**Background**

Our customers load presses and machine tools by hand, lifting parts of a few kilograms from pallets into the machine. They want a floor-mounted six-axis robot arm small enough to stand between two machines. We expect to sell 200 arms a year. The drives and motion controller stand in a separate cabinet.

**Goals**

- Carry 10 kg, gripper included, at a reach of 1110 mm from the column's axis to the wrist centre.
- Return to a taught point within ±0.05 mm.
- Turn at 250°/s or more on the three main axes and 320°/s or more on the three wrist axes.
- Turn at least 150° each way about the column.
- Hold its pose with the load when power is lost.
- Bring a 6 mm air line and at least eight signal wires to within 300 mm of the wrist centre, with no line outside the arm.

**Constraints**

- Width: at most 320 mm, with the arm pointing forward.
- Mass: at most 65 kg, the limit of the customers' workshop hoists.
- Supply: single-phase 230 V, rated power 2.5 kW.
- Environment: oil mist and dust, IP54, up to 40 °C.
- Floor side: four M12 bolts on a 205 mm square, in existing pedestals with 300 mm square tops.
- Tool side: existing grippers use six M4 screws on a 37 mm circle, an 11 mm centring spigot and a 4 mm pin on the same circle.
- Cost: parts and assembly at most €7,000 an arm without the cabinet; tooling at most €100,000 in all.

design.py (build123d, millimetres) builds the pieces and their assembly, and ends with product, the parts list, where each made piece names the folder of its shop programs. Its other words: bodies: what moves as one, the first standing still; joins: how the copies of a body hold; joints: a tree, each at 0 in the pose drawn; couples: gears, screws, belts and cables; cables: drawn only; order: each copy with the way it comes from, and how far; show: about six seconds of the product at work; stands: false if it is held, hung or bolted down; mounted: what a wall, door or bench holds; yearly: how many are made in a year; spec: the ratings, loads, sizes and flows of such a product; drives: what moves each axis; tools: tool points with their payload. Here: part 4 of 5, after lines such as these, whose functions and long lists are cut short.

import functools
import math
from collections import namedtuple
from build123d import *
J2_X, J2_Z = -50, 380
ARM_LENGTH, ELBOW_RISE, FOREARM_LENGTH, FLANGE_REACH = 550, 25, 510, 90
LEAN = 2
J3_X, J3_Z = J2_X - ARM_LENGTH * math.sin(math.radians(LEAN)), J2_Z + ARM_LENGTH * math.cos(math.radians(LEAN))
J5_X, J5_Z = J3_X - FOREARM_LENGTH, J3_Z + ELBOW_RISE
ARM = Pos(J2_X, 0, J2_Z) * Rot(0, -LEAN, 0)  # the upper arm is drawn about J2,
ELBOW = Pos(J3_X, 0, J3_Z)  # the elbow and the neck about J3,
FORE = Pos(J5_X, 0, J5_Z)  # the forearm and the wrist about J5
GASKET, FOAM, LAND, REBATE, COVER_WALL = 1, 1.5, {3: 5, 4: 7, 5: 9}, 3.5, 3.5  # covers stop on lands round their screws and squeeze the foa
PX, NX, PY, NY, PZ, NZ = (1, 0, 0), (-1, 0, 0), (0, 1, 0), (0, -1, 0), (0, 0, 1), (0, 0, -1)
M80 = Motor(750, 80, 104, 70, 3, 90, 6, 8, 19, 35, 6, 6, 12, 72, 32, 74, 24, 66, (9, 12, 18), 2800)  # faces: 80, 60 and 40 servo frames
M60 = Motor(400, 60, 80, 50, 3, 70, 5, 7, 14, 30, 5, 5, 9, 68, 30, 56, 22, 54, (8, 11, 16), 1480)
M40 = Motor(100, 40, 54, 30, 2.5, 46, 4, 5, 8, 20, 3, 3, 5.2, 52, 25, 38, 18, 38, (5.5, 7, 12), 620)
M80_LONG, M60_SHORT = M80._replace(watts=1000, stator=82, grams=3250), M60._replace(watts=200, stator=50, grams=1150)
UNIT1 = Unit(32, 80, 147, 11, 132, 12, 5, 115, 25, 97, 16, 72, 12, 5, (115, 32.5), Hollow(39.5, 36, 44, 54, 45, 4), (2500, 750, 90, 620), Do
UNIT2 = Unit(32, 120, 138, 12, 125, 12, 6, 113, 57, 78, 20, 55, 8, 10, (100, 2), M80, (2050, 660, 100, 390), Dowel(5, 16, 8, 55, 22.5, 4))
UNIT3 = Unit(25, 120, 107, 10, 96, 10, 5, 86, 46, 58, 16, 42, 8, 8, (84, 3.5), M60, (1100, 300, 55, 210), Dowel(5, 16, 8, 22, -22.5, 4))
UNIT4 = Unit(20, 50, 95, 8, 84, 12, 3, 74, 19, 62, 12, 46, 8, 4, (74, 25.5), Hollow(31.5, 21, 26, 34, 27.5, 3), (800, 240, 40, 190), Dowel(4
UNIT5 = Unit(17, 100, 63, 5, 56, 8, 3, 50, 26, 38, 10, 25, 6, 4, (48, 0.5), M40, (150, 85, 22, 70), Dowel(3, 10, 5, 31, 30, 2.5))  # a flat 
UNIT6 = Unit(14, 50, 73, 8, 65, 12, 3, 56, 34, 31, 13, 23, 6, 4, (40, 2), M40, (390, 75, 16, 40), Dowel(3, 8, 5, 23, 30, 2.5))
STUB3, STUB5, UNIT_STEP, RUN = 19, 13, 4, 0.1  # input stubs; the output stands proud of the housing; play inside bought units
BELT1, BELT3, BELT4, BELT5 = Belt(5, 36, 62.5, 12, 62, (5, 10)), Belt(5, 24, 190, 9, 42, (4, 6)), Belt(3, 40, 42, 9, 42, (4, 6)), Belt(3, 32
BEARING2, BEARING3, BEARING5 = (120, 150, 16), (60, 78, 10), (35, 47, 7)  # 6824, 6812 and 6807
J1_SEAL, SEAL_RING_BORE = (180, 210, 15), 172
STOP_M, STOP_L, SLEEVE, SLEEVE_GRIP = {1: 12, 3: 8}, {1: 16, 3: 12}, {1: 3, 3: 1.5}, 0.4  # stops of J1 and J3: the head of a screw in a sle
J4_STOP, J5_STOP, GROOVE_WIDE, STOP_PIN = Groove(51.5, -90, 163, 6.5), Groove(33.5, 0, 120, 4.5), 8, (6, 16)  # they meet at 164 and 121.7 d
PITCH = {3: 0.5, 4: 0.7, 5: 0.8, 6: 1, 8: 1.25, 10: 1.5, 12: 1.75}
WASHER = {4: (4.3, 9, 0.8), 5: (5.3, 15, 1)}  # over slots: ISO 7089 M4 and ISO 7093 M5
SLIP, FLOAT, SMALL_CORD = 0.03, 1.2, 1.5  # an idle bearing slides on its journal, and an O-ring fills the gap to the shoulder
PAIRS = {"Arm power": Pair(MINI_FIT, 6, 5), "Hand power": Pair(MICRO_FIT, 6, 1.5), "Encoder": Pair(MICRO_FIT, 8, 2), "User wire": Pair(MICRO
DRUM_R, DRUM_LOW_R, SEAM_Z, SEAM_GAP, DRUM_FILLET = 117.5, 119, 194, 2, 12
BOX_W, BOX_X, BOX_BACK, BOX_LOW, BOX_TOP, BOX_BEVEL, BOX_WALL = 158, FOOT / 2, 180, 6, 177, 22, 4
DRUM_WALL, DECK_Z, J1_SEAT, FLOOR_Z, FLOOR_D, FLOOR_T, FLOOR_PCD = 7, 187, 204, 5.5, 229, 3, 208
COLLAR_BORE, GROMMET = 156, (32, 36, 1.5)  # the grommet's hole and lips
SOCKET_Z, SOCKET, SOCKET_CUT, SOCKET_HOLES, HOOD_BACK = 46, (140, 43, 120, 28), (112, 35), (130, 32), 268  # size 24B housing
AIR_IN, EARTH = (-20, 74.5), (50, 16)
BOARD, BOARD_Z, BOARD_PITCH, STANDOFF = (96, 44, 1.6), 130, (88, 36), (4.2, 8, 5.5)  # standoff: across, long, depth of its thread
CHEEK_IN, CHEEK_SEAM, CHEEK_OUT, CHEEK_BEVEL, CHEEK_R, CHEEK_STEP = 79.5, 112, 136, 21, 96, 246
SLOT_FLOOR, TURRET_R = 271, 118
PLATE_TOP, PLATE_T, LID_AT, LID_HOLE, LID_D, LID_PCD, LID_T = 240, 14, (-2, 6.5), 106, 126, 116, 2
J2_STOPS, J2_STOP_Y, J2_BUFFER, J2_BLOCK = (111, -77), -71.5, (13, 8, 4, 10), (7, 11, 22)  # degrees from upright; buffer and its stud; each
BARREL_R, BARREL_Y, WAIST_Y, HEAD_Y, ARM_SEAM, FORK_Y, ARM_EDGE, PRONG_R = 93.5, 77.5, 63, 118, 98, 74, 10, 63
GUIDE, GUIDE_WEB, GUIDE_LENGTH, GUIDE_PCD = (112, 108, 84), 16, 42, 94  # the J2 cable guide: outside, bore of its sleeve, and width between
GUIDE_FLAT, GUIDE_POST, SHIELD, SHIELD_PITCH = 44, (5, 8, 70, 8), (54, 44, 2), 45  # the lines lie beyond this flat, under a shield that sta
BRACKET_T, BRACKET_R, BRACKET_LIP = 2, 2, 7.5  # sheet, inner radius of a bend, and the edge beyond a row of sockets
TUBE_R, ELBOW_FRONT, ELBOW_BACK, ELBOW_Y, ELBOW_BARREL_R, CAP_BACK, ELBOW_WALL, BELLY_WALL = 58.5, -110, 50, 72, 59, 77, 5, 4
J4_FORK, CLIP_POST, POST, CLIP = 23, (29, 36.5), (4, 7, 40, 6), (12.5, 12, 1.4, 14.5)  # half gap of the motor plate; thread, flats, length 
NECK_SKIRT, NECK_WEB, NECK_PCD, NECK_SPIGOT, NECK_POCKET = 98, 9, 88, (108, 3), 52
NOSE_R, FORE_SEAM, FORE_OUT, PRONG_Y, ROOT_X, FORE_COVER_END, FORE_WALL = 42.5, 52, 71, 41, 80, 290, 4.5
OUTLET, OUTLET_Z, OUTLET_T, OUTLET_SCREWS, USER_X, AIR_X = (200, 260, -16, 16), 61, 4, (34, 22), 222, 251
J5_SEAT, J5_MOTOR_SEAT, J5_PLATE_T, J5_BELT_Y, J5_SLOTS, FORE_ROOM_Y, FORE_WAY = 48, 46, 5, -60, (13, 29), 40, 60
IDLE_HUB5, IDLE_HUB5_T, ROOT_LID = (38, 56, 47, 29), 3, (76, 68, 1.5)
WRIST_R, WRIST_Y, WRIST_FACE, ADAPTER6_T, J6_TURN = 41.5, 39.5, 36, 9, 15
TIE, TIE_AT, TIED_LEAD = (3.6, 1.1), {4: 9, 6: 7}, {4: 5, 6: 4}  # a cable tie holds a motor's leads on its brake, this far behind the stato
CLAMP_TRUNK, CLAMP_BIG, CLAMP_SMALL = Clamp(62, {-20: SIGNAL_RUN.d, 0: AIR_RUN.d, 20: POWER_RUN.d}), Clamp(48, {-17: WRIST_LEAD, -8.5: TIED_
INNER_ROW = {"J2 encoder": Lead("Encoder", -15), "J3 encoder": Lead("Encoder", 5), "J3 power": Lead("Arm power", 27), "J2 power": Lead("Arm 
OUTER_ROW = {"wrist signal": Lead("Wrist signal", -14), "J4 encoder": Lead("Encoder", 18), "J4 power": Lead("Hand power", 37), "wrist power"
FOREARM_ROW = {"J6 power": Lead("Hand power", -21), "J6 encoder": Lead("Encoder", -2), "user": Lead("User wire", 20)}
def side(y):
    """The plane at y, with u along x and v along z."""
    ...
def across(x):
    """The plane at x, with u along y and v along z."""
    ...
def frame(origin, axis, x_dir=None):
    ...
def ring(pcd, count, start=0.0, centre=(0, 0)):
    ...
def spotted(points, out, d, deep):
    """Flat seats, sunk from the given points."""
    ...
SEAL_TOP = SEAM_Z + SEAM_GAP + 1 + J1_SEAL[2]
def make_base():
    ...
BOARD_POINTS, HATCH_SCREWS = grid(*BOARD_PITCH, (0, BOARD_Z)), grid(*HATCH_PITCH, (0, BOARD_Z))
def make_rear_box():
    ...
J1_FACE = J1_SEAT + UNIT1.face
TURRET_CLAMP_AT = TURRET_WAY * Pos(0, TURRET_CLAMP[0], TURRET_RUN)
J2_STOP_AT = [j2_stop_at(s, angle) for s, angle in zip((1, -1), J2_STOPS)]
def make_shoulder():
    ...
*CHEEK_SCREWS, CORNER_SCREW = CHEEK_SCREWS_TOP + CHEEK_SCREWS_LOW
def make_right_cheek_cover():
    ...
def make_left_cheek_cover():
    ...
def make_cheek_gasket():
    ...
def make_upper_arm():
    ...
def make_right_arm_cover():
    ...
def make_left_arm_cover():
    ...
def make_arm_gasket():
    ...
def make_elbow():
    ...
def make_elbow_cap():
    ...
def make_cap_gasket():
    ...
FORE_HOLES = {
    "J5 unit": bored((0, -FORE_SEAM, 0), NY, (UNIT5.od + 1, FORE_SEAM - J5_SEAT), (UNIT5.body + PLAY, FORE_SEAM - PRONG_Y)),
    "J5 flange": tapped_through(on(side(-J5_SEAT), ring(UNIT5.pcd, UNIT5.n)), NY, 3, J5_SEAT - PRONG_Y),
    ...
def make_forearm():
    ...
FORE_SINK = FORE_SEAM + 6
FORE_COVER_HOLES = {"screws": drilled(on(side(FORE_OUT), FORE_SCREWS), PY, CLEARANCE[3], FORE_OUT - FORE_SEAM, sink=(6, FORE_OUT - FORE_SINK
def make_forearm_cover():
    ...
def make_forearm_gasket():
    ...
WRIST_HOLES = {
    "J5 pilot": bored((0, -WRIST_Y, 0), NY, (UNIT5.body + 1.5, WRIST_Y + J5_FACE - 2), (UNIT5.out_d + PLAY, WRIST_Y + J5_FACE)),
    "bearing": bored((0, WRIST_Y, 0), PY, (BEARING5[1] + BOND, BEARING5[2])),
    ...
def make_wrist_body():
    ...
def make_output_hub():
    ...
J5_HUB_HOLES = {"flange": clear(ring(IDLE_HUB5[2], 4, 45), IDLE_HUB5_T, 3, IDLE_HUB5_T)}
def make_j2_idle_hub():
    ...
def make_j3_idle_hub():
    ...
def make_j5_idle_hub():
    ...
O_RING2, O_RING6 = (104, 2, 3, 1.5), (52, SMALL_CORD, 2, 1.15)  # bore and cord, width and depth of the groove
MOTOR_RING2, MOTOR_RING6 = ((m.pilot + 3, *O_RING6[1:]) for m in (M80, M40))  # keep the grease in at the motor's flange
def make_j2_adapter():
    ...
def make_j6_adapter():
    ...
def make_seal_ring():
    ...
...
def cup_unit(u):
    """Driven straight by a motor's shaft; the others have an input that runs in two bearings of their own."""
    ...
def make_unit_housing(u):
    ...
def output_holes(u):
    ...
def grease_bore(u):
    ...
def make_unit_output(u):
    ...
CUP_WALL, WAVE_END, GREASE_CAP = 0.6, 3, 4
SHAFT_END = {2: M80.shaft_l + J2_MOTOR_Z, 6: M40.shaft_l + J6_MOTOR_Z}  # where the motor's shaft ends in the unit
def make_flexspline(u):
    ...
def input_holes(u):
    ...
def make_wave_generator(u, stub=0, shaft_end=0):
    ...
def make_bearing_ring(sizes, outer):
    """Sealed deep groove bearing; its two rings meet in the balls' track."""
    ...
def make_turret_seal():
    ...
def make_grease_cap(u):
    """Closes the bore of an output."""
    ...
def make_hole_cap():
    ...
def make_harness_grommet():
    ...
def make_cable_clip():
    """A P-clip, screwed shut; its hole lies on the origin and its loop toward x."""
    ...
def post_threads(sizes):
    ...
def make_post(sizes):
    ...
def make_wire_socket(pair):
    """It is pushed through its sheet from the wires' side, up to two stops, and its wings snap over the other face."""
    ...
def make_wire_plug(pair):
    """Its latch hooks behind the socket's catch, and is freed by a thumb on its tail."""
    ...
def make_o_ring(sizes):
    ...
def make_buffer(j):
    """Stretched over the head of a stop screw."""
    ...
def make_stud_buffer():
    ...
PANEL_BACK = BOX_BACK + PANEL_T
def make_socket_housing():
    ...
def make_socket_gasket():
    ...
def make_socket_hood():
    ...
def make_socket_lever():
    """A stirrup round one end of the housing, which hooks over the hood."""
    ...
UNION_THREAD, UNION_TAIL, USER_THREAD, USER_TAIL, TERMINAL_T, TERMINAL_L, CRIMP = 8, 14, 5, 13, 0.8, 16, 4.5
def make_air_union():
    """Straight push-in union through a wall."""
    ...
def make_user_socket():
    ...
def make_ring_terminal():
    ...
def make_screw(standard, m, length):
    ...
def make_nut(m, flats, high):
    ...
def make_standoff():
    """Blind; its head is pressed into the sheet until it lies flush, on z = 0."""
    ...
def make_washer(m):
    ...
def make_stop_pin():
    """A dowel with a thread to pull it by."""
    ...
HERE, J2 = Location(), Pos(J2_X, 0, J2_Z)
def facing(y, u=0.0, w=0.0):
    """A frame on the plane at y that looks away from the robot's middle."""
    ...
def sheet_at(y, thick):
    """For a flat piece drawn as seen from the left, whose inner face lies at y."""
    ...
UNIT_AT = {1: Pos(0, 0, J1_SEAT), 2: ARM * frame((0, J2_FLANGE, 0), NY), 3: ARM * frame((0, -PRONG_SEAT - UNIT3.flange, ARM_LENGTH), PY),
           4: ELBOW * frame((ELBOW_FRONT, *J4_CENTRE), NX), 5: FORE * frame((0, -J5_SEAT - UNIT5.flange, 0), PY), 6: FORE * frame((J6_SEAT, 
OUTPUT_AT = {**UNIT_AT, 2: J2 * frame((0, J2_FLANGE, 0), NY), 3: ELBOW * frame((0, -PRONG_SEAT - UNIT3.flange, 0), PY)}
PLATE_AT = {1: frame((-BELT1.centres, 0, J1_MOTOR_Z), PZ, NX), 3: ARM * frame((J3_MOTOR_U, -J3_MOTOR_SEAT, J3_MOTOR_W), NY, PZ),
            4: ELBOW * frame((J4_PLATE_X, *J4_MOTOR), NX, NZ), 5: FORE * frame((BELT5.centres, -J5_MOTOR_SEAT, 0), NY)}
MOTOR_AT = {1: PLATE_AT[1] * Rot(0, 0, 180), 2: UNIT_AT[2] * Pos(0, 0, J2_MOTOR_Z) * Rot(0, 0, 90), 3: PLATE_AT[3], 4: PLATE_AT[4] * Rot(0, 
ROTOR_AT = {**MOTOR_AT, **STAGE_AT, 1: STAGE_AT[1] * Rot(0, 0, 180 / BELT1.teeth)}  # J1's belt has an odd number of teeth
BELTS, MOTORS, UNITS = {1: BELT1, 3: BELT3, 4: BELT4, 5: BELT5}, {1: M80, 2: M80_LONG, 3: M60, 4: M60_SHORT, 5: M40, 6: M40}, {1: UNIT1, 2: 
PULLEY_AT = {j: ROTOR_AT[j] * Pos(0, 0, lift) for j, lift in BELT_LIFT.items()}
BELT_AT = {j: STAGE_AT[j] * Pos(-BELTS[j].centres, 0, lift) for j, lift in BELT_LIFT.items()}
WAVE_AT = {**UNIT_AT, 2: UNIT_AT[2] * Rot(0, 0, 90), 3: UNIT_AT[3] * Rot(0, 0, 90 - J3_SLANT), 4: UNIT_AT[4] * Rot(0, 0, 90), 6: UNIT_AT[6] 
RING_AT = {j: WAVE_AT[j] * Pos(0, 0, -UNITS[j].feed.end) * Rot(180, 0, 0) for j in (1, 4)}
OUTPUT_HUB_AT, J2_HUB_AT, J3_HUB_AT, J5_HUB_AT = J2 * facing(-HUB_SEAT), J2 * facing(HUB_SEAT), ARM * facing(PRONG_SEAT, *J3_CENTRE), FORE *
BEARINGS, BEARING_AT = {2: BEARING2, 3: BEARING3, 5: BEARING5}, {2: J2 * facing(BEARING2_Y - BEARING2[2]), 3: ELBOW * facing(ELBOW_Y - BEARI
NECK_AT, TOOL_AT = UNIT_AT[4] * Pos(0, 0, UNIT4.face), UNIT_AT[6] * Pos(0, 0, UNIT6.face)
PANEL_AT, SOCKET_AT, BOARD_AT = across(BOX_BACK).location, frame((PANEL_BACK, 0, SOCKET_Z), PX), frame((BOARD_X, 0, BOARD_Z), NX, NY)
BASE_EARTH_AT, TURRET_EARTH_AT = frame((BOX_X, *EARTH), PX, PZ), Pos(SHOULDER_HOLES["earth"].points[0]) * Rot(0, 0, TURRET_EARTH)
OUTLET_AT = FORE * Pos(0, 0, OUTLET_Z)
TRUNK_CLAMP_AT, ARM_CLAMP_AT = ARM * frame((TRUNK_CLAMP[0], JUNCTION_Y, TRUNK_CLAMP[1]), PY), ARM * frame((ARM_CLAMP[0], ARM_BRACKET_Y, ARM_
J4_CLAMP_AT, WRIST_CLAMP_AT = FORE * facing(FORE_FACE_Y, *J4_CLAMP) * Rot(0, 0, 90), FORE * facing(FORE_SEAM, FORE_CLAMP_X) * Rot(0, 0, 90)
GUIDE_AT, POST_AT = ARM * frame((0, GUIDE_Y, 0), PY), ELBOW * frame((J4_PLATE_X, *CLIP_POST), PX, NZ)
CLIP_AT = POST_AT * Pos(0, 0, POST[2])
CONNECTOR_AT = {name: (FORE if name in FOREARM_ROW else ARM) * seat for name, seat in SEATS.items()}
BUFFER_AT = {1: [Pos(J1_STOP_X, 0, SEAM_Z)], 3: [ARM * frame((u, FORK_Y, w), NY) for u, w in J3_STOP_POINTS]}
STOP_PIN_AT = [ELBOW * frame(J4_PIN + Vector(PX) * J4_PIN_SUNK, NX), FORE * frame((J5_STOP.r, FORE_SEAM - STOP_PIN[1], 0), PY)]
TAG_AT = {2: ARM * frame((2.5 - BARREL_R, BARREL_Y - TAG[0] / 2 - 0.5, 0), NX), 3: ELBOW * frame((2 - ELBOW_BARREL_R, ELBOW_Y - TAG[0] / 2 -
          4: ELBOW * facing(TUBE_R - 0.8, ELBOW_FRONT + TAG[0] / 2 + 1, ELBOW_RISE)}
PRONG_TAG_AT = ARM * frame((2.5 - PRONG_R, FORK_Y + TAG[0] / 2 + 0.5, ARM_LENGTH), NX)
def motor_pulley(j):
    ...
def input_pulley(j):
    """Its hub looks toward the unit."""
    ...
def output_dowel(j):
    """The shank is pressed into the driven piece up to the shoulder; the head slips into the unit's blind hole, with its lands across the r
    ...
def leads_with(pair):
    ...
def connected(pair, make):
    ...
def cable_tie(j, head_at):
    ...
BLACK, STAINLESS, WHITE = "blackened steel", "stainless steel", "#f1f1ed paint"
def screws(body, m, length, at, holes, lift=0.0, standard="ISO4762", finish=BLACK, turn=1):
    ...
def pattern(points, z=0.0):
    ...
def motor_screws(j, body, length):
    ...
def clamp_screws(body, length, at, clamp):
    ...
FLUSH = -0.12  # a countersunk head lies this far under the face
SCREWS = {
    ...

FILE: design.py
    "Root lid screw": screws("forearm", 3, 6, FORE, FORE_HOLES["root lid"], ROOT_LID[2], "ISO7380", STAINLESS),
    "J5 flange screw": screws("forearm", 3, 12, FORE, FORE_HOLES["J5 flange"], UNIT5.flange),
    "J5 motor screw": motor_screws(5, "forearm", 10),
    "J5 plate screw": screws("forearm", 4, 12, FORE, FORE_HOLES["J5 plate"], J5_PLATE_T + WASHER[4][2]),
    "J5 hub screw": screws("forearm", 3, 8, J5_HUB_AT, J5_HUB_HOLES["flange"], standard="ISO7380"),
    "Forearm bracket screw": screws("forearm", 4, 10, FORE, FORE_HOLES["bracket"], BRACKET_T),
    "Forearm clamp screw": clamp_screws("forearm", 12, J4_CLAMP_AT, CLAMP_BIG),
    "Wrist clamp screw": screws("forearm", 3, 12, FORE, FORE_HOLES["clamp"], clamp_high(CLAMP_SMALL)),
    "Outlet screw": screws("forearm", 3, 10, FORE, FORE_HOLES["outlet"], OUTLET_T, "ISO7380"),
    "Left forearm screw": screws("forearm", 3, 12, FORE * Rot(180, 0, 0), FORE_COVER_HOLES["screws"], FORE_SINK - FORE_OUT),
    "Right forearm screw": screws("forearm", 3, 12, FORE, FORE_COVER_HOLES["screws"], FORE_SINK - FORE_OUT),
    "J5 output screw": screws("wrist", 4, 12, FORE, WRIST_HOLES["J5 output"], FLUSH, "ISO10642"),
    "J6 shaft screw": screws("J6 rotor", 3, 10, UNIT_AT[6], pattern([(0, 0)], SHAFT_END[6]), WAVE_END),
    "J6 motor screw": motor_screws(6, "wrist", 12),
    "J6 flange screw": screws("wrist", 3, 25, FORE, WRIST_HOLES["J6 flange"], ADAPTER6_T + UNIT6.flange, finish=STAINLESS),
    "Tool flange screw": screws("flange", 4, 12, TOOL_AT, TOOL_HOLES["output"], -TOOL_SINK),
}


def fitted(name):
    kind = SCREWS[name]
    return [at * make_screw(kind.standard, kind.m, kind.length) for at in kind.places]


def washers(j):
    """Under the screws of a motor plate, on which they are captive."""
    kind = SCREWS[f"J{j} plate screw"]
    return [at * Pos(0, 0, -WASHER[kind.m][2]) * make_washer(kind.m) for at in kind.places]


def set_screw_at(pulley_at, j):
    return pulley_at * frame((MOTORS[j].key_top + BELTS[j].set_screw[1], 0, 0), PX)


def float_ring(j):
    return BEARING_AT[j] * Pos(0, 0, BEARINGS[j][2] + FLOAT / 2) * make_o_ring((BEARINGS[j][0], SMALL_CORD))


def make_set_screw(j):
    return make_screw("ISO4026", *BELTS[j].set_screw)


if __name__ == "__main__":
    assembly = Compound(children=[
        HERE * make_base(),  # Base-1
        Pos(0, 0, SEAM_Z) * make_seal_ring(),  # Seal ring-1
        Pos(0, 0, FLOOR_Z - FLOOR_T) * make_floor_plate(),  # Floor plate-1
        *fitted("Floor screw"),  # Floor screw
        across(BOX_X).location * make_box_gasket(),  # Box gasket-1
        HERE * make_rear_box(),  # Rear box-1
        *fitted("Box screw"),  # Box screw
        across(BOX_BACK - GASKET).location * make_hatch_gasket(),  # Hatch gasket-1
        PANEL_AT * make_battery_hatch(),  # Battery hatch-1
        *fitted("Hatch screw"),  # Hatch screw
        *[frame((PANEL_BACK, *p), NX) * make_standoff() for p in BOARD_POINTS],  # Board standoff
        BOARD_AT * make_battery_board(),  # Battery board-1
        *fitted("Board screw"),  # Board screw
        across(BOX_BACK - GASKET).location * make_panel_gasket(),  # Panel gasket-1
        PANEL_AT * make_connector_panel(),  # Connector panel-1
        *fitted("Panel screw"),  # Panel screw
        SOCKET_AT * make_socket_gasket(),  # Socket gasket-1
        SOCKET_AT * make_socket_housing(),  # Socket housing-1
        SOCKET_AT * make_socket_hood(),  # Socket hood-1
        *[SOCKET_AT * Rot(0, 0, turn) * make_socket_lever() for turn in (0, 180)],  # Socket lever
        *fitted("Socket screw"),  # Socket screw
        *[frame((BOX_BACK, *p), NX, PZ) * make_nut(4, 7, 3.2) for p in SOCKET_SCREWS],  # Socket nut
        frame((PANEL_BACK, *AIR_IN), PX) * make_air_union(),  # Air inlet-1
        frame((BOX_BACK, *AIR_IN), NX) * make_nut(10, 16, 5),  # Air inlet nut-1
        BASE_EARTH_AT * make_ring_terminal(),  # Earth terminal-1
        *fitted("Base earth screw"),  # Base earth screw
        across(BOX_X).location * make_base_bracket(),  # Base bracket-1
        *fitted("Base bracket screw"),  # Base bracket screw
        *[at * make_buffer(1) for at in BUFFER_AT[1]],  # J1 buffer
        *fitted("J1 stop screw"),  # J1 stop screw
        UNIT_AT[1] * make_unit_housing(UNIT1),  # J1 circular spline-1
        UNIT_AT[1] * make_unit_output(UNIT1),  # J1 output bearing-1
        UNIT_AT[1] * make_flexspline(UNIT1),  # J1 flexspline-1
        WAVE_AT[1] * make_wave_generator(UNIT1),  # J1 wave generator-1
        *fitted("J1 flange screw"),  # J1 flange screw
        MOTOR_AT[1] * make_stator(M80),  # J1 stator-1
        ROTOR_AT[1] * make_rotor(M80),  # J1 rotor-1
        MOTOR_AT[1] * make_brake(M80),  # J1 brake-1
        MOTOR_AT[1] * make_encoder(M80),  # J1 encoder-1
        *[MOTOR_AT[1] * at * make_motor_plug(M80) for at in plug_places(M80)],  # J1 motor plug
        *fitted("J1 motor screw"),  # J1 motor screw
        PLATE_AT[1] * make_j1_motor_plate(),  # J1 motor plate-1
        *fitted("J1 plate screw"),  # J1 plate screw
        *washers(1),  # J1 plate washer
        PULLEY_AT[1] * motor_pulley(1),  # J1 motor pulley-1
        set_screw_at(PULLEY_AT[1], 1) * make_set_screw(1),  # J1 motor set screw-1
        RING_AT[1] * make_j1_ring_pulley(),  # J1 ring pulley-1
        *fitted("J1 pulley screw"),  # J1 pulley screw
        BELT_AT[1] * make_belt(BELT1),  # J1 belt-1
        frame((BOX_X, 0, SOCKET_Z), PX) * make_harness_grommet(),  # Harness grommet-1
        HERE * make_shoulder(),  # Shoulder-1
        *fitted("J1 output screw"),  # J1 output screw
        output_dowel(1),  # J1 dowel-1
        Pos(0, 0, SEAL_TOP - J1_SEAL[2]) * make_turret_seal(),  # Turret seal-1
        Pos(0, 0, PLATE_TOP) * make_j1_cable_tube(),  # J1 cable tube-1
        *fitted("J1 tube screw"),  # J1 tube screw
        TURRET_EARTH_AT * make_ring_terminal(),  # Earth terminal-2
        *fitted("Turret earth screw"),  # Turret earth screw
        *[TURRET_CLAMP_AT * Rot(turn, 0, 0) * make_turret_clamp() for turn in (180, 0)],  # Turret clamp
        *fitted("Turret clamp screw"),  # Turret clamp screw
        Pos(*LID_AT, SLOT_FLOOR - LID_T) * make_turret_lid(),  # Turret lid-1
        *fitted("Turret lid screw"),  # Turret lid screw
        *fitted("Turret plug"),  # Turret plug
        *[at * make_stud_buffer() for at in J2_STOP_AT],  # J2 buffer
        output_dowel(2),  # J2 dowel-1
        OUTPUT_HUB_AT * make_output_hub(),  # Output hub-1
        *fitted("J2 output screw"),  # J2 output screw
        *fitted("Output hub screw"),  # Output hub screw
        J2_HUB_AT * make_j2_idle_hub(),  # J2 idle hub-1
        *fitted("J2 hub screw"),  # J2 hub screw
        BEARING_AT[2] * make_bearing_ring(BEARING2, False),  # J2 inner ring-1
        BEARING_AT[2] * make_bearing_ring(BEARING2, True),  # J2 outer ring-1
        float_ring(2),  # J2 hub O-ring-1
        *[sheet_at(s * CHEEK_SEAM, FOAM) * make_cheek_gasket() for s in (-1, 1)],  # Cheek gasket
        HERE * make_left_cheek_cover(),  # Left cheek cover-1
        HERE * make_right_cheek_cover(),  # Right cheek cover-1
        side(CHEEK_OUT - COVER_WALL).location * make_cheek_liner(),  # Cheek liner-1
        *fitted("Left cheek screw"),  # Left cheek screw
        *fitted("Right cheek screw"),  # Right cheek screw
        *fitted("Left corner screw"),  # Left corner screw
        *fitted("Right corner screw"),  # Right corner screw
        *[facing(s * CHEEK_OUT, *p) * make_hole_cap() for s in (-1, 1) for p in CHEEK_SCREWS],  # Hole cap
        ARM * make_upper_arm(),  # Upper arm-1
        UNIT_AT[2] * make_unit_housing(UNIT2),  # J2 circular spline-1
        OUTPUT_AT[2] * make_unit_output(UNIT2),  # J2 output bearing-1
        OUTPUT_AT[2] * make_flexspline(UNIT2),  # J2 flexspline-1
        UNIT_AT[2] * Pos(0, 0, UNIT2.face - 1) * make_grease_cap(UNIT2),  # J2 grease cap-1
        WAVE_AT[2] * make_wave_generator(UNIT2, 0, SHAFT_END[2]),  # J2 wave generator-1
        *fitted("J2 flange screw"),  # J2 flange screw
        UNIT_AT[2] * make_j2_adapter(),  # J2 adapter-1
        UNIT_AT[2] * Pos(0, 0, -O_RING2[3] / 2) * make_o_ring(O_RING2),  # J2 O-ring-1
        MOTOR_AT[2] * Pos(0, 0, MOTOR_RING2[3] / 2) * make_o_ring(MOTOR_RING2),  # J2 motor O-ring-1
        MOTOR_AT[2] * make_stator(M80_LONG),  # J2 stator-1
        ROTOR_AT[2] * make_rotor(M80_LONG),  # J2 rotor-1
        MOTOR_AT[2] * make_brake(M80_LONG),  # J2 brake-1
        MOTOR_AT[2] * make_encoder(M80_LONG),  # J2 encoder-1
        *[MOTOR_AT[2] * at * make_motor_plug(M80_LONG) for at in plug_places(M80_LONG)],  # J2 motor plug
        *fitted("J2 motor screw"),  # J2 motor screw
        *fitted("J2 shaft screw"),  # J2 shaft screw
        *[ARM * frame((u, GUIDE_FOOT, w), PY, PZ) * make_post(GUIDE_POST) for u, w in ring(GUIDE_PCD, 2)],  # J2 guide post
        GUIDE_AT * make_j2_cable_guide(),  # J2 cable guide-1
        GUIDE_AT * side(GUIDE_FLAT).location * make_j2_heat_shield(),  # J2 heat shield-1
        *fitted("J2 shield screw"),  # J2 shield screw
        *fitted("J2 guide screw"),  # J2 guide screw
        TAG_AT[2] * make_zero_plate(),  # Zero plate-1
        UNIT_AT[3] * make_unit_housing(UNIT3),  # J3 circular spline-1
        OUTPUT_AT[3] * make_unit_output(UNIT3),  # J3 output bearing-1
        OUTPUT_AT[3] * make_flexspline(UNIT3),  # J3 flexspline-1
        WAVE_AT[3] * make_wave_generator(UNIT3, STUB3),  # J3 wave generator-1
        *fitted("J3 flange screw"),  # J3 flange screw
        MOTOR_AT[3] * make_stator(M60),  # J3 stator-1
        ROTOR_AT[3] * make_rotor(M60),  # J3 rotor-1
        MOTOR_AT[3] * make_brake(M60),  # J3 brake-1
        MOTOR_AT[3] * make_encoder(M60),  # J3 encoder-1
        *[MOTOR_AT[3] * at * make_motor_plug(M60) for at in plug_places(M60)],  # J3 motor plug
        *fitted("J3 motor screw"),  # J3 motor screw
        PLATE_AT[3] * make_j3_motor_plate(),  # J3 motor plate-1
        *fitted("J3 plate screw"),  # J3 plate screw
        *washers(3),  # J3 plate washer
        PULLEY_AT[3] * motor_pulley(3),  # J3 motor pulley-1
        set_screw_at(PULLEY_AT[3], 3) * make_set_screw(3),  # J3 motor set screw-1
        BELT_AT[3] * input_pulley(3),  # J3 input pulley-1
        set_screw_at(BELT_AT[3], 3) * make_set_screw(3),  # J3 input set screw-1
        BELT_AT[3] * make_belt(BELT3),  # J3 belt-1
        J3_HUB_AT * make_j3_idle_hub(),  # J3 idle hub-1
        *fitted("J3 hub screw"),  # J3 hub screw
        BEARING_AT[3] * make_bearing_ring(BEARING3, False),  # J3 inner ring-1
        BEARING_AT[3] * make_bearing_ring(BEARING3, True),  # J3 outer ring-1
        float_ring(3),  # J3 hub O-ring-1
        *[at * make_buffer(3) for at in BUFFER_AT[3]],  # J3 buffer
        *fitted("J3 stop screw"),  # J3 stop screw
        *fitted("Eye plug"),  # Eye plug
        ARM * make_arm_junction(),  # Arm junction-1
        ARM * make_arm_bracket(),  # Arm bracket-1
        *fitted("Arm bracket screw"),  # Arm bracket screw
        *connected("Arm power", make_wire_socket),  # Arm power socket
        *connected("Arm power", make_wire_plug),  # Arm power plug
        *connected("Hand power", make_wire_socket),  # Hand power socket
        *connected("Hand power", make_wire_plug),  # Hand power plug
        *connected("Encoder", make_wire_socket),  # Encoder socket
        *connected("Encoder", make_wire_plug),  # Encoder plug
        *connected("User wire", make_wire_socket),  # User wire socket
        *connected("User wire", make_wire_plug),  # User wire plug
        *connected("Wrist power", make_wire_socket),  # Wrist power socket
        *connected("Wrist power", make_wire_plug),  # Wrist power plug
        *connected("Wrist signal", make_wire_socket),  # Wrist signal socket
        *connected("Wrist signal", make_wire_plug),  # Wrist signal plug
        TRUNK_CLAMP_AT * make_trunk_clamp(),  # Trunk clamp-1
        *fitted("Trunk clamp screw"),  # Trunk clamp screw
        ARM_CLAMP_AT * make_arm_clamp(),  # Arm clamp-1
        *fitted("Arm clamp screw"),  # Arm clamp screw
        *[ARM * sheet_at(s * ARM_SEAM, FOAM) * make_arm_gasket() for s in (-1, 1)],  # Arm gasket
        ARM * make_left_arm_cover(),  # Left arm cover-1
        ARM * make_right_arm_cover(),  # Right arm cover-1
        *fitted("Left arm screw"),  # Left arm screw
        *fitted("Right arm screw"),  # Right arm screw
        ELBOW * make_elbow(),  # Elbow-1
        *fitted("J3 output screw"),  # J3 output screw
        output_dowel(3),  # J3 dowel-1
        TAG_AT[3] * make_zero_plate(),  # Zero plate-2
        TAG_AT[4] * make_zero_plate(),  # Zero plate-3

        PRONG_TAG_AT * make_zero_plate(),  # Zero plate-4
        *[at * make_stop_pin() for at in STOP_PIN_AT],  # Stop pin
        UNIT_AT[4] * make_unit_housing(UNIT4),  # J4 circular spline-1
        UNIT_AT[4] * make_unit_output(UNIT4),  # J4 output bearing-1
        UNIT_AT[4] * make_flexspline(UNIT4),  # J4 flexspline-1
        WAVE_AT[4] * make_wave_generator(UNIT4),  # J4 wave generator-1
        *fitted("J4 flange screw"),  # J4 flange screw
        MOTOR_AT[4] * make_stator(M60_SHORT),  # J4 stator-1
        ROTOR_AT[4] * make_rotor(M60_SHORT),  # J4 rotor-1
        MOTOR_AT[4] * make_brake(M60_SHORT),  # J4 brake-1
        MOTOR_AT[4] * make_encoder(M60_SHORT),  # J4 encoder-1
        *[MOTOR_AT[4] * at * make_motor_plug(M60_SHORT) for at in plug_places(M60_SHORT)],  # J4 motor plug
        *fitted("J4 motor screw"),  # J4 motor screw
        PLATE_AT[4] * make_j4_motor_plate(),  # J4 motor plate-1
        *fitted("J4 plate screw"),  # J4 plate screw
        *washers(4),  # J4 plate washer
        PULLEY_AT[4] * motor_pulley(4),  # J4 motor pulley-1
        set_screw_at(PULLEY_AT[4], 4) * make_set_screw(4),  # J4 motor set screw-1
        RING_AT[4] * make_j4_ring_pulley(),  # J4 ring pulley-1
        *fitted("J4 pulley screw"),  # J4 pulley screw
        BELT_AT[4] * make_belt(BELT4),  # J4 belt-1
        cable_tie(4, -90),  # J4 cable tie-1
        POST_AT * make_post(POST),  # Clip post-1
        CLIP_AT * make_cable_clip(),  # Cable clip-1
        *fitted("Clip screw"),  # Clip screw
        ELBOW * across(ELBOW_BACK).location * make_cap_gasket(),  # Cap gasket-1
        ELBOW * make_elbow_cap(),  # Elbow cap-1
        *fitted("Cap screw"),  # Cap screw
        NECK_AT * make_neck(),  # Neck-1
        *fitted("J4 output screw"),  # J4 output screw
        output_dowel(4),  # J4 dowel-1
        NECK_AT * Pos(0, 0, NECK_WEB) * make_j4_cable_tube(),  # J4 cable tube-1
        *fitted("J4 tube screw"),  # J4 tube screw
        FORE * make_forearm(),  # Forearm-1
        *fitted("Neck screw"),  # Neck screw
        FORE * frame((ROOT_X, 0, 0), NX) * make_root_lid(),  # Root lid-1
        *fitted("Root lid screw"),  # Root lid screw
        UNIT_AT[5] * make_unit_housing(UNIT5),  # J5 circular spline-1
        UNIT_AT[5] * make_unit_output(UNIT5),  # J5 output bearing-1
        UNIT_AT[5] * make_flexspline(UNIT5),  # J5 flexspline-1
        WAVE_AT[5] * make_wave_generator(UNIT5, STUB5),  # J5 wave generator-1
        *fitted("J5 flange screw"),  # J5 flange screw
        MOTOR_AT[5] * make_stator(M40),  # J5 stator-1
        ROTOR_AT[5] * make_rotor(M40),  # J5 rotor-1
        MOTOR_AT[5] * make_brake(M40),  # J5 brake-1
        MOTOR_AT[5] * make_encoder(M40),  # J5 encoder-1
        *[MOTOR_AT[5] * at * make_motor_plug(M40) for at in plug_places(M40)],  # J5 motor plug
        *fitted("J5 motor screw"),  # J5 motor screw
        PLATE_AT[5] * make_j5_motor_plate(),  # J5 motor plate-1
        *fitted("J5 plate screw"),  # J5 plate screw
        *washers(5),  # J5 plate washer
        PULLEY_AT[5] * motor_pulley(5),  # J5 motor pulley-1
        set_screw_at(PULLEY_AT[5], 5) * make_set_screw(5),  # J5 motor set screw-1
        BELT_AT[5] * input_pulley(5),  # J5 input pulley-1
        set_screw_at(BELT_AT[5], 5) * make_set_screw(5),  # J5 input set screw-1
        BELT_AT[5] * make_belt(BELT5),  # J5 belt-1
        J5_HUB_AT * make_j5_idle_hub(),  # J5 idle hub-1
        *fitted("J5 hub screw"),  # J5 hub screw
        BEARING_AT[5] * make_bearing_ring(BEARING5, False),  # J5 inner ring-1
        BEARING_AT[5] * make_bearing_ring(BEARING5, True),  # J5 outer ring-1
        float_ring(5),  # J5 hub O-ring-1
        FORE * make_forearm_bracket(),  # Forearm bracket-1
        *fitted("Forearm bracket screw"),  # Forearm bracket screw
        J4_CLAMP_AT * make_arm_clamp(),  # Arm clamp-2
        *fitted("Forearm clamp screw"),  # Forearm clamp screw
        WRIST_CLAMP_AT * make_wrist_clamp(),  # Wrist clamp-1
        *fitted("Wrist clamp screw"),  # Wrist clamp screw
        OUTLET_AT * make_outlet_plate(),  # Outlet plate-1
        *fitted("Outlet screw"),  # Outlet screw
        OUTLET_AT * Pos(USER_X, 0, OUTLET_T) * make_user_socket(),  # User socket-1
        OUTLET_AT * Pos(AIR_X, 0, OUTLET_T) * Rot(0, 0, 30) * make_air_union(),  # Air outlet-1
        *[FORE * sheet_at(s * FORE_SEAM, FOAM) * make_forearm_gasket() for s in (-1, 1)],  # Forearm gasket
        *[FORE * Rot(turn, 0, 0) * make_forearm_cover() for turn in (180, 0)],  # Forearm cover
        *fitted("Left forearm screw"),  # Left forearm screw
        *fitted("Right forearm screw"),  # Right forearm screw
        FORE * make_wrist_body(),  # Wrist body-1
        *fitted("J5 output screw"),  # J5 output screw
        output_dowel(5),  # J5 dowel-1
        UNIT_AT[6] * Rot(0, 0, J6_TURN) * make_unit_housing(UNIT6),  # J6 circular spline-1
        UNIT_AT[6] * make_unit_output(UNIT6),  # J6 output bearing-1
        UNIT_AT[6] * make_flexspline(UNIT6),  # J6 flexspline-1
        UNIT_AT[6] * Pos(0, 0, UNIT6.face - 1) * make_grease_cap(UNIT6),  # J6 grease cap-1
        WAVE_AT[6] * make_wave_generator(UNIT6, 0, SHAFT_END[6]),  # J6 wave generator-1
        *fitted("J6 flange screw"),  # J6 flange screw
        UNIT_AT[6] * make_j6_adapter(),  # J6 adapter-1
        UNIT_AT[6] * Pos(0, 0, -O_RING6[3] / 2) * make_o_ring(O_RING6),  # J6 O-ring-1
        MOTOR_AT[6] * Pos(0, 0, MOTOR_RING6[3] / 2) * make_o_ring(MOTOR_RING6),  # J6 motor O-ring-1
        MOTOR_AT[6] * make_stator(M40),  # J6 stator-1
        ROTOR_AT[6] * make_rotor(M40),  # J6 rotor-1
        MOTOR_AT[6] * make_brake(M40),  # J6 brake-1
        MOTOR_AT[6] * make_encoder(M40),  # J6 encoder-1
        *[MOTOR_AT[6] * at * make_motor_plug(M40) for at in plug_places(M40)],  # J6 motor plug
        *fitted("J6 motor screw"),  # J6 motor screw
        *fitted("J6 shaft screw"),  # J6 shaft screw
        cable_tie(6, 180),  # J6 cable tie-1
        output_dowel(6),  # J6 dowel-1
        TOOL_AT * make_tool_flange(),  # Tool flange-1
        *fitted("Tool flange screw"),  # Tool flange screw
    ])


# ================================================================ the product: each piece with its body
CAST, WROUGHT, STRONG, SHEET, ACETAL, SPONGE = "aluminium A356", "aluminium 6061-T6", "aluminium 7075-T6", "steel DC01", "acetal (POM)", "foam"
# The castings are heat treated to T6 by the foundry before they are machined; the foam is closed-cell neoprene with an adhesive back
LINKS = ["base", "shoulder", "upper arm", "elbow", "forearm", "wrist", "flange"]
pieces, bodies = {}, {}


def enter(name, body, entry, count=1):
    """Lists a piece; its copies lie on one body, or each on its own."""
    pieces[name] = entry
    for k, own in enumerate(body if isinstance(body, list) else [body] * count):
        bodies.setdefault(own, []).append(f"{name}-{k + 1}")


def made(body, material, finish, *names, count=1):
    for name in names:
        enter(name, body, {"folder": name.lower().replace(" ", "_"), "material": material, "finish": finish}, count)


def bought(name, body, sold_as, material, finish, grams, count=1, **more):
    enter(name, body, {"bought": sold_as, "material": material, "finish": finish, "grams": grams, **more}, count)


def threads(holes, male=False, pitch=None):
    m, deep = holes.steps[0]
    return [{"male": male, "d": m, "pitch": pitch or PITCH[m], "from": list(p), "to": list(p - Vector(holes.out) * deep)} for p in holes.points]


def copies(*names):
    return [copy for name in names for own in bodies.values() for copy in own if name in (copy, copy.rsplit("-", 1)[0])]


made("base", CAST, WHITE, "Base", "Rear box")
made("shoulder", CAST, WHITE, "Shoulder", "Left cheek cover", "Right cheek cover")
made("upper arm", CAST, WHITE, "Upper arm", "Left arm cover", "Right arm cover")
made("elbow", CAST, WHITE, "Elbow", "Elbow cap")
made("forearm", CAST, WHITE, "Forearm")
made("forearm", CAST, WHITE, "Forearm cover", count=2)
made("forearm", WROUGHT, WHITE, "Neck")
made("wrist", CAST, WHITE, "Wrist body")
made("flange", "steel C45", "dark grey steel", "Tool flange")
made("shoulder", STRONG, "aluminium", "Output hub", "J2 idle hub")
made("upper arm", STRONG, "aluminium", "J3 idle hub")
made("forearm", STRONG, "aluminium", "J5 idle hub")
made("upper arm", WROUGHT, "aluminium", "J2 adapter")
made("wrist", WROUGHT, WHITE, "J6 adapter")
made("base", SHEET, WHITE, "Floor plate", "Connector panel", "Battery hatch")
made("shoulder", SHEET, WHITE, "Turret lid")
made("forearm", SHEET, WHITE, "Root lid")
made("base", "stainless steel 420", "ground steel", "Seal ring")
made("base", SHEET, "zinc steel", "Base bracket")
made("upper arm", SHEET, "zinc steel", "Arm bracket", "Arm junction")
made("forearm", SHEET, "zinc steel", "Forearm bracket")
made("forearm", "aluminium 5052-H32", "dark grey paint", "Outlet plate")
made(["upper arm", "elbow", "elbow", "upper arm"], "stainless steel 304", "stainless steel", "Zero plate")
made("shoulder", ACETAL, "white plastic", "J1 cable tube")
made("shoulder", ACETAL, "white plastic", "Turret clamp", count=2)
made("upper arm", WROUGHT, "aluminium", "J2 cable guide")
made(["upper arm", "forearm"], ACETAL, "white plastic", "Arm clamp")
made("forearm", ACETAL, "white plastic", "J4 cable tube", "Wrist clamp")
made("base", SPONGE, "#e4e4e0 rubber", "Box gasket", "Panel gasket", "Hatch gasket")
made("shoulder", SPONGE, "#e4e4e0 rubber", "Cheek gasket", count=2)
made("upper arm", SPONGE, "#e4e4e0 rubber", "Arm gasket", count=2)
made("elbow", SPONGE, "#e4e4e0 rubber", "Cap gasket")
made("forearm", SPONGE, "#e4e4e0 rubber", "Forearm gasket", count=2)
made("base", "FR4", "green plastic", "Battery board")
made("upper arm", "stainless steel 304", "stainless steel", "J2 heat shield")
made("upper arm", ACETAL, "white plastic", "Trunk clamp")
made("shoulder", "PET", "white plastic", "Cheek liner")

CONNECTOR = "heavy-duty connector size 24B, housing with two levers and hood, 108 contacts 10 A 250 V and earth"
bought("Socket housing", "base", CONNECTOR, "aluminium A380", "#6c6e70 paint", 330)
enter("Socket nut", "base", {"bought": "ISO4032 M4", "finish": STAINLESS}, len(SOCKET_SCREWS))
bought("Socket gasket", "base", "flange gasket for a size 24B housing, nbr", "rubber", "black rubber", 2)
bought("Hole cap", "shoulder", "barbed flush cap for an 8 mm counterbore, white", "HDPE", "#f1f1ed plastic", 0.1, 2 * len(CHEEK_SCREWS))
bought("Socket hood", "base", CONNECTOR, "aluminium A380", "#9a9c9e paint", 230)
bought("Socket lever", "base", CONNECTOR, "steel", "zinc steel", 35, 2)
for name, body in (("Air inlet", "base"), ("Air outlet", "forearm")):
    bought(name, body, "push-in bulkhead union M10x1 with sealing ring, 6 mm tube, 10 bar", "brass", "dark grey plastic", 12, threads=threads(spotted([Vector()], PZ, 10, UNION_THREAD), True, 1))
enter("Air inlet nut", "base", {"bought": "ISO4035 M10x1"})
bought("User socket", "forearm", "circular socket M16x1 with sealing ring, 10 pins, 60 V 2 A", "zinc", "dark grey plastic", 18, threads=threads(spotted([Vector()], PZ, 16, USER_THREAD), True, 1))
bought("Earth terminal", ["base", "shoulder"], "ring terminal M4, 2.5 mm2", "copper", "tin", 1)
bought("Board standoff", "base", "blind self-clinching standoff M3 x 8", "steel", "zinc steel", 0.6, len(BOARD_POINTS), threads=threads(spotted([Vector(0, 0, STANDOFF[1])], PZ, 3, STANDOFF[2])))
for name, pair in PAIRS.items():
    size, links = f"{pair.ways} ways in two rows, {pair.series.pitch} mm pitch, crimp contacts {pair.series.rating}", [LINKS[4 if lead in FOREARM_ROW else 2] for lead in leads_with(name)]
    bought(f"{name} socket", links, f"keyed wire-to-wire panel socket with snap wings, {size}", "PA6", "black plastic", pair.grams)
    bought(f"{name} plug", links, f"keyed wire-to-wire plug with latch, {size}", "PA6", "black plastic", pair.grams)
for j, body in ((4, "elbow"), (6, "wrist")):
    bought(f"J{j} cable tie", body, f"cable tie {TIE[0]} wide, heat-stabilised nylon", "PA6", "black plastic", 1, flexible=True)
bought("Cable clip", "elbow", f"P-clip for {CLIP[0]} mm, nylon", "PA6", "black plastic", 1.5)
for name, body, sizes, grams, count in (("Clip post", "elbow", POST, 13, 1), ("J2 guide post", "upper arm", GUIDE_POST, 30, 2)):
    bought(name, body, "male-female hexagon standoff M{0} x {2} + {3}".format(*sizes), "steel", "zinc steel", grams, count, threads=threads(post_threads(sizes)["stud"], True) + threads(post_threads(sizes)["head"]))
bought("Turret seal", "shoulder", "rotary shaft seal {} x {} x {}, type A, nbr".format(*J1_SEAL), "rubber", "black rubber", 190)  # packed with grease behind its lip
bought("Harness grommet", "base", f"split cable clamp grommet for a {GROMMET[0]} hole, four ways", "rubber", "black rubber", 6)
for name, body, sizes in (("J2", "upper arm", O_RING2), ("J6", "wrist", O_RING6), ("J2 motor", "upper arm", MOTOR_RING2), ("J6 motor", "wrist", MOTOR_RING6),
                          *((f"J{j} hub", LINKS[j - 1], (bearing[0], SMALL_CORD)) for j, bearing in BEARINGS.items())):
    enter(f"{name} O-ring", body, {"bought": "ORING {}x{}".format(*sizes)})
bought("Stop pin", ["elbow", "forearm"], "dowel pin with pulling thread ISO 8735 {} m6 x {}".format(*STOP_PIN), "steel", "ground steel", 3)
bought("J2 buffer", "shoulder", "polyurethane buffer {} x {} on a steel stud M{} x {}, 90 Shore A".format(*J2_BUFFER), "TPU", "black rubber", 3, 2, threads=threads(spotted([Vector()], PZ, *J2_BUFFER[2:]), True))
for j, places in BUFFER_AT.items():
    bought(f"J{j} buffer", LINKS[j - 1], f"polyurethane sleeve for the head of an M{STOP_M[j]} stop screw", "TPU", "black rubber", 2.9 if j == 1 else 0.8, len(places))
for j, sizes, number, grams in ((2, BEARING2, 6824, 280), (3, BEARING3, 6812, 50), (5, BEARING5, 6807, 14)):
    for half, body in (("inner", LINKS[j - 1]), ("outer", LINKS[j])):
        bought(f"J{j} {half} ring", body, "sealed thin section ball bearing {}-2RS, {} x {} x {}".format(number, *sizes), "bearing steel", "ground steel", grams)

MOTOR_RPM, OVERLOAD, EFFICIENCY = 3000, 3, 0.78
AXES = {  # a point, the way that counts as positive, the range from this pose, degrees a second, and the mean and peak torque that such a reducer bears
    1: ((0, 0, J1_FACE), PZ, [-170, 170], 360, 167, 304),
    2: ((J2_X, 0, J2_Z), NY, [-75 - LEAN, 110 - LEAN], 250, 281, 433),
    3: ((J3_X, 0, J3_Z), NY, [-120 + LEAN, 50 + LEAN], 250, 140, 204),
    4: ((J3_X + J4_FACE, 0, J5_Z), NX, [-160, 160], 520, 34, 56),
    5: ((J5_X, 0, J5_Z), NY, [-120, 120], 320, 25, 29),
    6: ((J5_X - FLANGE_REACH, 0, J5_Z), NX, [-360, 360], 450, 9, 23),
}
PINNED, PIN_GRAMS = {1: "Shoulder", 2: "Output hub", 3: "Elbow", 4: "Neck", 5: "Wrist body", 6: "Tool flange"}, {3: 0.3, 4: 0.7, 5: 1.6}
joints, couples, drives, joins = [], [], [], []
for j, (point, way, limits, speed, mean, peak) in AXES.items():
    motor, unit, belt = MOTORS[j], UNITS[j], BELTS.get(j)
    carrier, driven = (LINKS[j], LINKS[j - 1]) if j == 2 else (LINKS[j - 1], LINKS[j])  # J2's motor rides in the arm that it lifts
    rotor, wave = f"J{j} rotor", f"J{j} input" if belt else f"J{j} rotor"
    servo = f"AC servo motor {motor.watts} W 220 V, {motor.side} frame, shaft {motor.shaft} x {motor.shaft_l}, with oil seal, thermistor, 24 V brake and 23-bit absolute encoder"
    torque = EFFICIENCY * unit.ratio * motor.watts / (MOTOR_RPM * math.tau / 60)
    for part, body, material, finish, share, count in (("stator", carrier, "steel", "black paint", 0.55, 1), ("rotor", rotor, "steel", "steel", 0.22, 1), ("brake", carrier, "steel", "zinc steel", 0.17, 1),
                                                       ("encoder", carrier, "PC", "dark red plastic", 0.05, 1), ("motor plug", carrier, "PA6", "black plastic", 0.005, 2)):
        bought(f"J{j} {part}", body, servo, material, finish, round(share * motor.grams), count)
    kind = "cup unit with Oldham coupling" if cup_unit(unit) else f"{'hollow' if hollow(unit) else 'input'} shaft unit with two input bearings"
    reducer = f"strain wave reducer size {unit.size}, {unit.ratio}:1, {kind}, crossed roller bearing and seals"
    bought(f"J{j} circular spline", carrier, reducer, "ductile iron", "#e2e2de paint" if j == 6 else "steel", unit.grams[0])
    bought(f"J{j} output bearing", driven, reducer, "bearing steel", "ground steel", unit.grams[1], threads=threads(output_holes(unit)["threads"]))
    bought(f"J{j} flexspline", driven, reducer, "alloy steel", "steel", unit.grams[2])
    bought(f"J{j} wave generator", wave, reducer, "alloy steel", "steel", unit.grams[3], **({"threads": threads(input_holes(unit)["threads"])} if hollow(unit) else {}))
    bought(f"J{j} dowel", driven, "shouldered diamond locating pin, head {d} f7 x {sunk}, shank {shank} s6, {length} long, hardened".format(**unit.dowel._asdict()), "steel", "ground steel", PIN_GRAMS[unit.dowel.d])
    joins.append([f"J{j} dowel-1", f"{PINNED[j]}-1", "press"])
    joints += [{"name": f"J{j}", "type": "hinge", "on": LINKS[j - 1], "moves": LINKS[j], "at": list(point), "axis": list(way), "range": limits},
               {"name": rotor, "type": "hinge", "on": carrier, "moves": rotor, "at": list(MOTOR_AT[j].position), "axis": list(way)}]
    couples.append({"follows": wave, "drive": f"J{j}", "ratio": unit.ratio * (1 if j == 2 else -1), "between": [f"J{j} wave generator-1", f"J{j} flexspline-1"], "unit": True})
    drives.append({"joint": f"J{j}", "by": [f"J{j} stator-1", f"J{j} rotor-1"], "rated": min(round(torque), mean), "peak": min(round(OVERLOAD * torque), peak), "speed": speed, "brake": True})
    if not belt:
        pieces[rotor]["threads"] = threads(shaft_thread(motor))
        bought(f"J{j} grease cap", driven, f"sealing cap {grease_bore(unit)} x {GREASE_CAP}, nbr", "rubber", "black rubber", 1 if j == 2 else 0.3)
        joins.append([f"J{j} grease cap-1", f"J{j} output bearing-1", "press"])
        continue
    made(carrier, WROUGHT, "aluminium", f"J{j} motor plate")
    pulley = f"timing pulley HTD {belt.pitch}M, {belt.teeth} teeth, {belt.width} mm belt, {'one flange' if hollow(unit) else 'two flanges'}, bore {motor.shaft}, keyway and set screw"
    screw_hole = spotted([Vector(tip_r(belt), 0, 0)], PX, belt.set_screw[0], tip_r(belt) - motor.key_top)
    for end, body, shape in [("motor", rotor, motor_pulley)] + [("input", wave, input_pulley)] * (not hollow(unit)):
        bought(f"J{j} {end} pulley", body, pulley, "aluminium 6061", "aluminium", round(0.0027 * shape(j).volume), threads=threads(screw_hole))
        enter(f"J{j} {end} set screw", body, {"bought": "ISO4026 M{}x{}".format(*belt.set_screw)})
    if j == 1:
        bought("J1 plate washer", carrier, "large washer ISO 7093 M5", "steel", "zinc steel", 1.2, 4)
    else:
        enter(f"J{j} plate washer", carrier, {"bought": "ISO7089 M4"}, 4)
    if hollow(unit):
        made(wave, STRONG, "aluminium", f"J{j} ring pulley")
    length = round(2 * belt.centres + belt.teeth * belt.pitch)
    bought(f"J{j} belt", carrier, f"timing belt HTD {length}-{belt.pitch}M-{belt.width}, endless", "rubber", "black rubber", round(length * belt.width * belt.pitch / 1450), flexible=True)
    joints.append({"name": wave, "type": "hinge", "on": carrier, "moves": wave, "at": list(UNIT_AT[j].position), "axis": list(way)})
    couples.append({"follows": rotor, "drive": wave, "between": [f"J{j} motor pulley-1", f"J{j} {'ring' if hollow(unit) else 'input'} pulley-1"], "belt": f"J{j} belt-1"})
for name, kind in SCREWS.items():
    enter(name, kind.body, {"bought": f"{kind.standard} M{kind.m}x{kind.length}", "finish": kind.finish}, len(kind.places))
# Every screw and nut is set with a thread locker that also seals it; floor plate, lids and outlet plate lie in non-setting flange sealant. Neither is drawn or listed
GASKET_SEATS = {"Box gasket": "Base", "Panel gasket": "Rear box", "Hatch gasket": "Rear box", "Cheek gasket": "Shoulder", "Arm gasket": "Upper arm", "Cap gasket": "Elbow", "Forearm gasket": "Forearm"}
joins += [["Turret seal-1", "Shoulder-1", "press"], ["Seal ring-1", "Base-1", "glue"], ["Cheek liner-1", "Right cheek cover-1", "glue"], ["Stop pin-1", "Elbow-1", "press"], ["Stop pin-2", "Forearm-1", "press"],
          *([f"J{j} cable tie-1", f"J{j} brake-1", "tie"] for j in TIE_AT),
          ["J2 outer ring-1", "Upper arm-1", "glue"], ["J3 outer ring-1", "Elbow-1", "glue"], ["J5 outer ring-1", "Wrist body-1", "glue"],
          *([copy, f"{seat}-1", "glue"] for gasket, seat in GASKET_SEATS.items() for copy in copies(gasket)), ["Harness grommet-1", "Base bracket-1", "snap"],
          *([copy, copy.replace("buffer", "stop screw"), "press"] for j in BUFFER_AT for copy in copies(f"J{j} buffer")),
          *([copy, "Battery hatch-1", "press"] for copy in copies("Board standoff")),  # clinched: the sheet flows into a groove under the head
          *([f"Hole cap-{k + 1}", f"{hand} cheek cover-1", "press"] for k, hand in enumerate(h for h in ("Left", "Right") for _ in CHEEK_SCREWS)),
          ["Zero plate-1", "Upper arm-1", "glue"], ["Zero plate-2", "Elbow-1", "glue"], ["Zero plate-3", "Elbow-1", "glue"], ["Zero plate-4", "Upper arm-1", "glue"]]
ROWS = {"Arm junction": INNER_ROW, "Arm bracket": OUTER_ROW, "Forearm bracket": FOREARM_ROW}


def halves(row, half):
    """The sockets or the plugs of a row."""
    return [f"{lead.pair} {half}-{leads_with(lead.pair).index(name) + 1}" for name, lead in row.items()]


for bracket, row in ROWS.items():
    joins += [[socket, other, "snap"] for socket, plug in zip(halves(row, "socket"), halves(row, "plug")) for other in (f"{bracket}-1", plug)]


# ================================================================ order of assembly
def up_of(at, sign=1):
    return tuple(round(sign * v, 6) for v in Plane(at).z_dir)


def put(way, travel, *names):
    return {"put": [name for name in names if name[0] == "@"] or copies(*names), "from": list(way), "travel": travel}


def first(*names):
    return {"put": copies(*names)}


def tighten(travel, *names):
    return [put(up_of(SCREWS[name].places[0]), travel, name) for name in names]


def group(name, way, travel, *steps):
    return [{"group": name, "steps": list(steps)}, put(way, travel, "@" + name)]


def motor_parts(j):
    return [f"J{j} {part}" for part in ("stator", "rotor", "brake", "encoder", "motor plug")]


def unit_parts(j):
    return [f"J{j} {part}" for part in ("circular spline", "output bearing", "flexspline", "wave generator")]


def pinned(j):
    """The pin is pressed into the bare piece on the bench, so that no bearing takes the force."""
    return first(PINNED[j]), put(up_of(UNIT_AT[j], -1), 50, f"J{j} dowel")


def pulley_steps(j, end, at):
    return [put(up_of(at), 60, f"J{j} {end} pulley"), put(up_of(set_screw_at(at, j)), 40, f"J{j} {end} set screw")]


def tied(j):
    """The leads of J4 and J6 are plugged and tied on the bench."""
    return [{"put": [f"J{j} cable tie-1"], "in_place": "tied"}] * (j in TIE_AT)


def belted_motor(j, way, travel):
    """Motor, plate and pulley go in as one. At J1 and J4 the belt is hung on the ring pulley first and the motor's pulley is pushed into it; at J3 and J5 it is slipped over the flanges while the plate is loose."""
    built = group(f"J{j} drive", way, travel, first(*motor_parts(j)), put(up_of(PLATE_AT[j]), 60, f"J{j} motor plate"), *tighten(150, f"J{j} motor screw"), *tied(j), *pulley_steps(j, "motor", PULLEY_AT[j]))
    hung = [put(way, travel, f"J{j} belt"), *built] if hollow(UNITS[j]) else [*built, {"put": [f"J{j} belt-1"], "in_place": "wound"}]
    return [*hung, put(way, travel, f"J{j} plate washer"), *tighten(travel, f"J{j} plate screw")]  # each washer comes in with its screw


def idle_side(j):
    return [*group(f"J{j} hub", PY, 90, first(f"J{j} idle hub"), put(NY, 30, f"J{j} hub O-ring")), *tighten(90, f"J{j} hub screw")]


def covered(way, gasket, cover, *fixings):
    return [put(way, 60, gasket), put(way, 60, cover), *tighten(60, *fixings)]


def with_sockets(bracket):
    """The leads' sockets are snapped in outside the link, and the bracket goes in with them."""
    return group(bracket.lower(), PY, 80, first(bracket), put(up_of(CONNECTOR_AT[next(iter(ROWS[bracket]))], -1), 20, *halves(ROWS[bracket], "socket")))


def plugged(bracket):
    return put(up_of(CONNECTOR_AT[next(iter(ROWS[bracket]))]), 15, *halves(ROWS[bracket], "plug"))


order = [
    first("Base"), put(PZ, 40, "Seal ring"), put(PZ, 80, *unit_parts(1)), *tighten(60, "J1 flange screw"),
    put(NZ, 200, "J1 ring pulley"), *tighten(200, "J1 pulley screw"), *belted_motor(1, NZ, 200),
    *group("turret", PZ, 80, *pinned(1), put(NZ, 40, "Turret seal")), *tighten(260, "J1 output screw"),
    put(PZ, 360, "J1 cable tube"), put(PZ, 260, "Earth terminal-2"), *tighten(260, "J1 tube screw", "Turret earth screw"),
    put(PZ, 260, "Turret clamp-1"), put(PZ, 260, "Turret clamp-2"), *tighten(260, "Turret clamp screw"), put(PZ, 230, "Turret lid"), *tighten(230, "Turret lid screw"),
    *(put(up_of(at), 200, f"J2 buffer-{k}") for k, at in enumerate(J2_STOP_AT, 1)), *tighten(70, "Turret plug"),
    *group("arm", PZ, 220, first("Upper arm"), put(NY, 130, "J2 adapter"), put(NY, 130, "J2 O-ring"), put(NY, 130, *unit_parts(2)), *tighten(130, "J2 flange screw"),
           put(PY, 70, "J2 inner ring", "J2 outer ring"), put(up_of(TAG_AT[2]), 20, "Zero plate-1", "Zero plate-4"), *tighten(80, "Eye plug"),
           *({"put": copies(name), "path": [[0, -30, 0], [-120, 0, 0]]} for name in ("J3 stop screw", "J3 buffer"))),
    *group("pinned hub", NY, 60, *pinned(2)), *tighten(80, "J2 output screw", "Output hub screw"),
    put(PY, 190, "J2 motor O-ring"), put(PY, 190, *motor_parts(2)), *tighten(170, "J2 motor screw"),
    *tighten(110, "J2 shaft screw"), put(NY, 60, "J2 grease cap"), *idle_side(2), put(PY, 170, "J2 guide post"),
    *group("guide", PY, 160, first("J2 cable guide"), put(up_of(GUIDE_AT * side(0).location), 20, "J2 heat shield"), *tighten(20, "J2 shield screw")), *tighten(160, "J2 guide screw"),  # the trunks are clamped in it outside the hub
    *group("elbow", PZ, 160, *pinned(3), put(PY, 40, "J3 inner ring", "J3 outer ring"), put(NX, 60, *unit_parts(4)), *tighten(60, "J4 flange screw"),
           put(NX, 40, "Stop pin-1"), put(NX, 80, "Zero plate-2"), put(PY, 30, "Zero plate-3")),
    put(NY, 90, *unit_parts(3)), *tighten(60, "J3 flange screw"), *tighten(190, "J3 output screw"), *idle_side(3),
    *pulley_steps(3, "input", BELT_AT[3]), *belted_motor(3, NY, 190),
    put(PX, 220, "J4 ring pulley"), *tighten(220, "J4 pulley screw"), *belted_motor(4, PX, 220), put(PX, 160, "Clip post"), put(PX, 160, "Cable clip"), *tighten(160, "Clip screw"),
    *group("forearm", NX, 130, *pinned(4), put(NX, 160, "J4 cable tube"), *tighten(80, "J4 tube screw"), put(NX, 40, "Forearm"), *tighten(160, "Neck screw")),
    *tighten(460, "J4 output screw"), put(NX, 150, "Root lid"), *tighten(150, "Root lid screw"),
    *group("wrist", NX, 140, *pinned(5), put(PY, 30, "J5 inner ring", "J5 outer ring")),
    put(NY, 60, *unit_parts(5)), *tighten(50, "J5 flange screw"), *tighten(120, "J5 output screw"), *idle_side(5), put(PY, 30, "Stop pin-2"),
    *pulley_steps(5, "input", BELT_AT[5]), *belted_motor(5, NY, 140),
    *group("nose", NX, 130, first(*motor_parts(6)), put(NX, 40, "J6 motor O-ring"), put(NX, 40, "J6 adapter"), *tighten(110, "J6 motor screw"), *tied(6), put(NX, 30, "J6 O-ring"), put(NX, 30, *unit_parts(6))),
    *tighten(60, "J6 flange screw", "J6 shaft screw"), put(NX, 20, "J6 grease cap"), *group("pinned flange", NX, 20, *pinned(6)), *tighten(30, "Tool flange screw"),
    *with_sockets("Arm junction"), *with_sockets("Arm bracket"), *tighten(70, "Arm bracket screw"), plugged("Arm junction"), plugged("Arm bracket"),
    put(PY, 70, "Trunk clamp", "Arm clamp-1"), *tighten(70, "Trunk clamp screw", "Arm clamp screw"),
    *with_sockets("Forearm bracket"), *tighten(70, "Forearm bracket screw"), plugged("Forearm bracket"), put(PY, 70, "Arm clamp-2", "Wrist clamp"), *tighten(70, "Forearm clamp screw", "Wrist clamp screw"),
    *group("outlet", PZ, 40, first("Outlet plate"), put(PZ, 30, "User socket"), put(PZ, 30, "Air outlet")), *tighten(30, "Outlet screw"),
    put(PX, 40, "Base bracket"), put(PX, 40, "Harness grommet"), *tighten(40, "Base bracket screw"),
    put(PX, 40, "Box gasket"), put(PX, 40, "Earth terminal-1"), *tighten(40, "Base earth screw"), put(PX, 60, "Rear box"), *tighten(90, "Box screw"),
    *tighten(300, "J1 stop screw"), put(PZ, 300, "J1 buffer"), put(PX, 30, "Panel gasket", "Hatch gasket"),
    *group("panel", PX, 40, first("Connector panel"), put(PX, 110, "Air inlet"), put(NX, 30, "Air inlet nut"), put(PX, 40, "Socket gasket"), put(PX, 40, "Socket housing"),
           *tighten(40, "Socket screw"), put(NX, 30, "Socket nut"), put(PX, 40, "Socket hood", "Socket lever")),  # the levers are on the housing from the start, swung open
    *tighten(110, "Panel screw"), put(NZ, 30, "Floor plate"), *tighten(30, "Floor screw"),
    *group("hatch", PX, 110, first("Battery hatch"), put(PX, 20, "Board standoff"), put(NX, 30, "Battery board"), *tighten(30, "Board screw")), *tighten(110, "Hatch screw"),
    *covered(NY, "Cheek gasket-1", "Left cheek cover", "Left cheek screw", "Left corner screw"), put(PY, 60, "Cheek gasket-2"),
    *group("lined cover", PY, 60, first("Right cheek cover"), put(NY, 40, "Cheek liner")), *tighten(60, "Right cheek screw", "Right corner screw"),
    put(NY, 20, *copies("Hole cap")[:len(CHEEK_SCREWS)]), put(PY, 20, *copies("Hole cap")[len(CHEEK_SCREWS):]),
    *covered(NY, "Arm gasket-1", "Left arm cover", "Left arm screw"), *covered(PY, "Arm gasket-2", "Right arm cover", "Right arm screw"),
    *covered(NY, "Forearm gasket-1", "Forearm cover-1", "Left forearm screw"), *covered(PY, "Forearm gasket-2", "Forearm cover-2", "Right forearm screw"),
    *covered(PX, "Cap gasket", "Elbow cap", "Cap screw"),
]

# ================================================================ harness
BEND = 3.15  # radius of a bend, in diameters
FRAMES = {"base": HERE, "shoulder": HERE, "upper arm": ARM, "elbow": ELBOW, "forearm": FORE, "wrist": FORE}


def via(body, *corners):
    return [(body, (FRAMES[body] * Pos(*p)).position) for p in corners]


def on_plug(j, s, out, along=0.5):
    """A point of a motor's plug in the frame of the link that carries the motor."""
    return (FRAMES[LINKS[j if j == 2 else j - 1]].inverse() * MOTOR_AT[j] * Pos(plug_point(MOTORS[j], s, out, along))).position
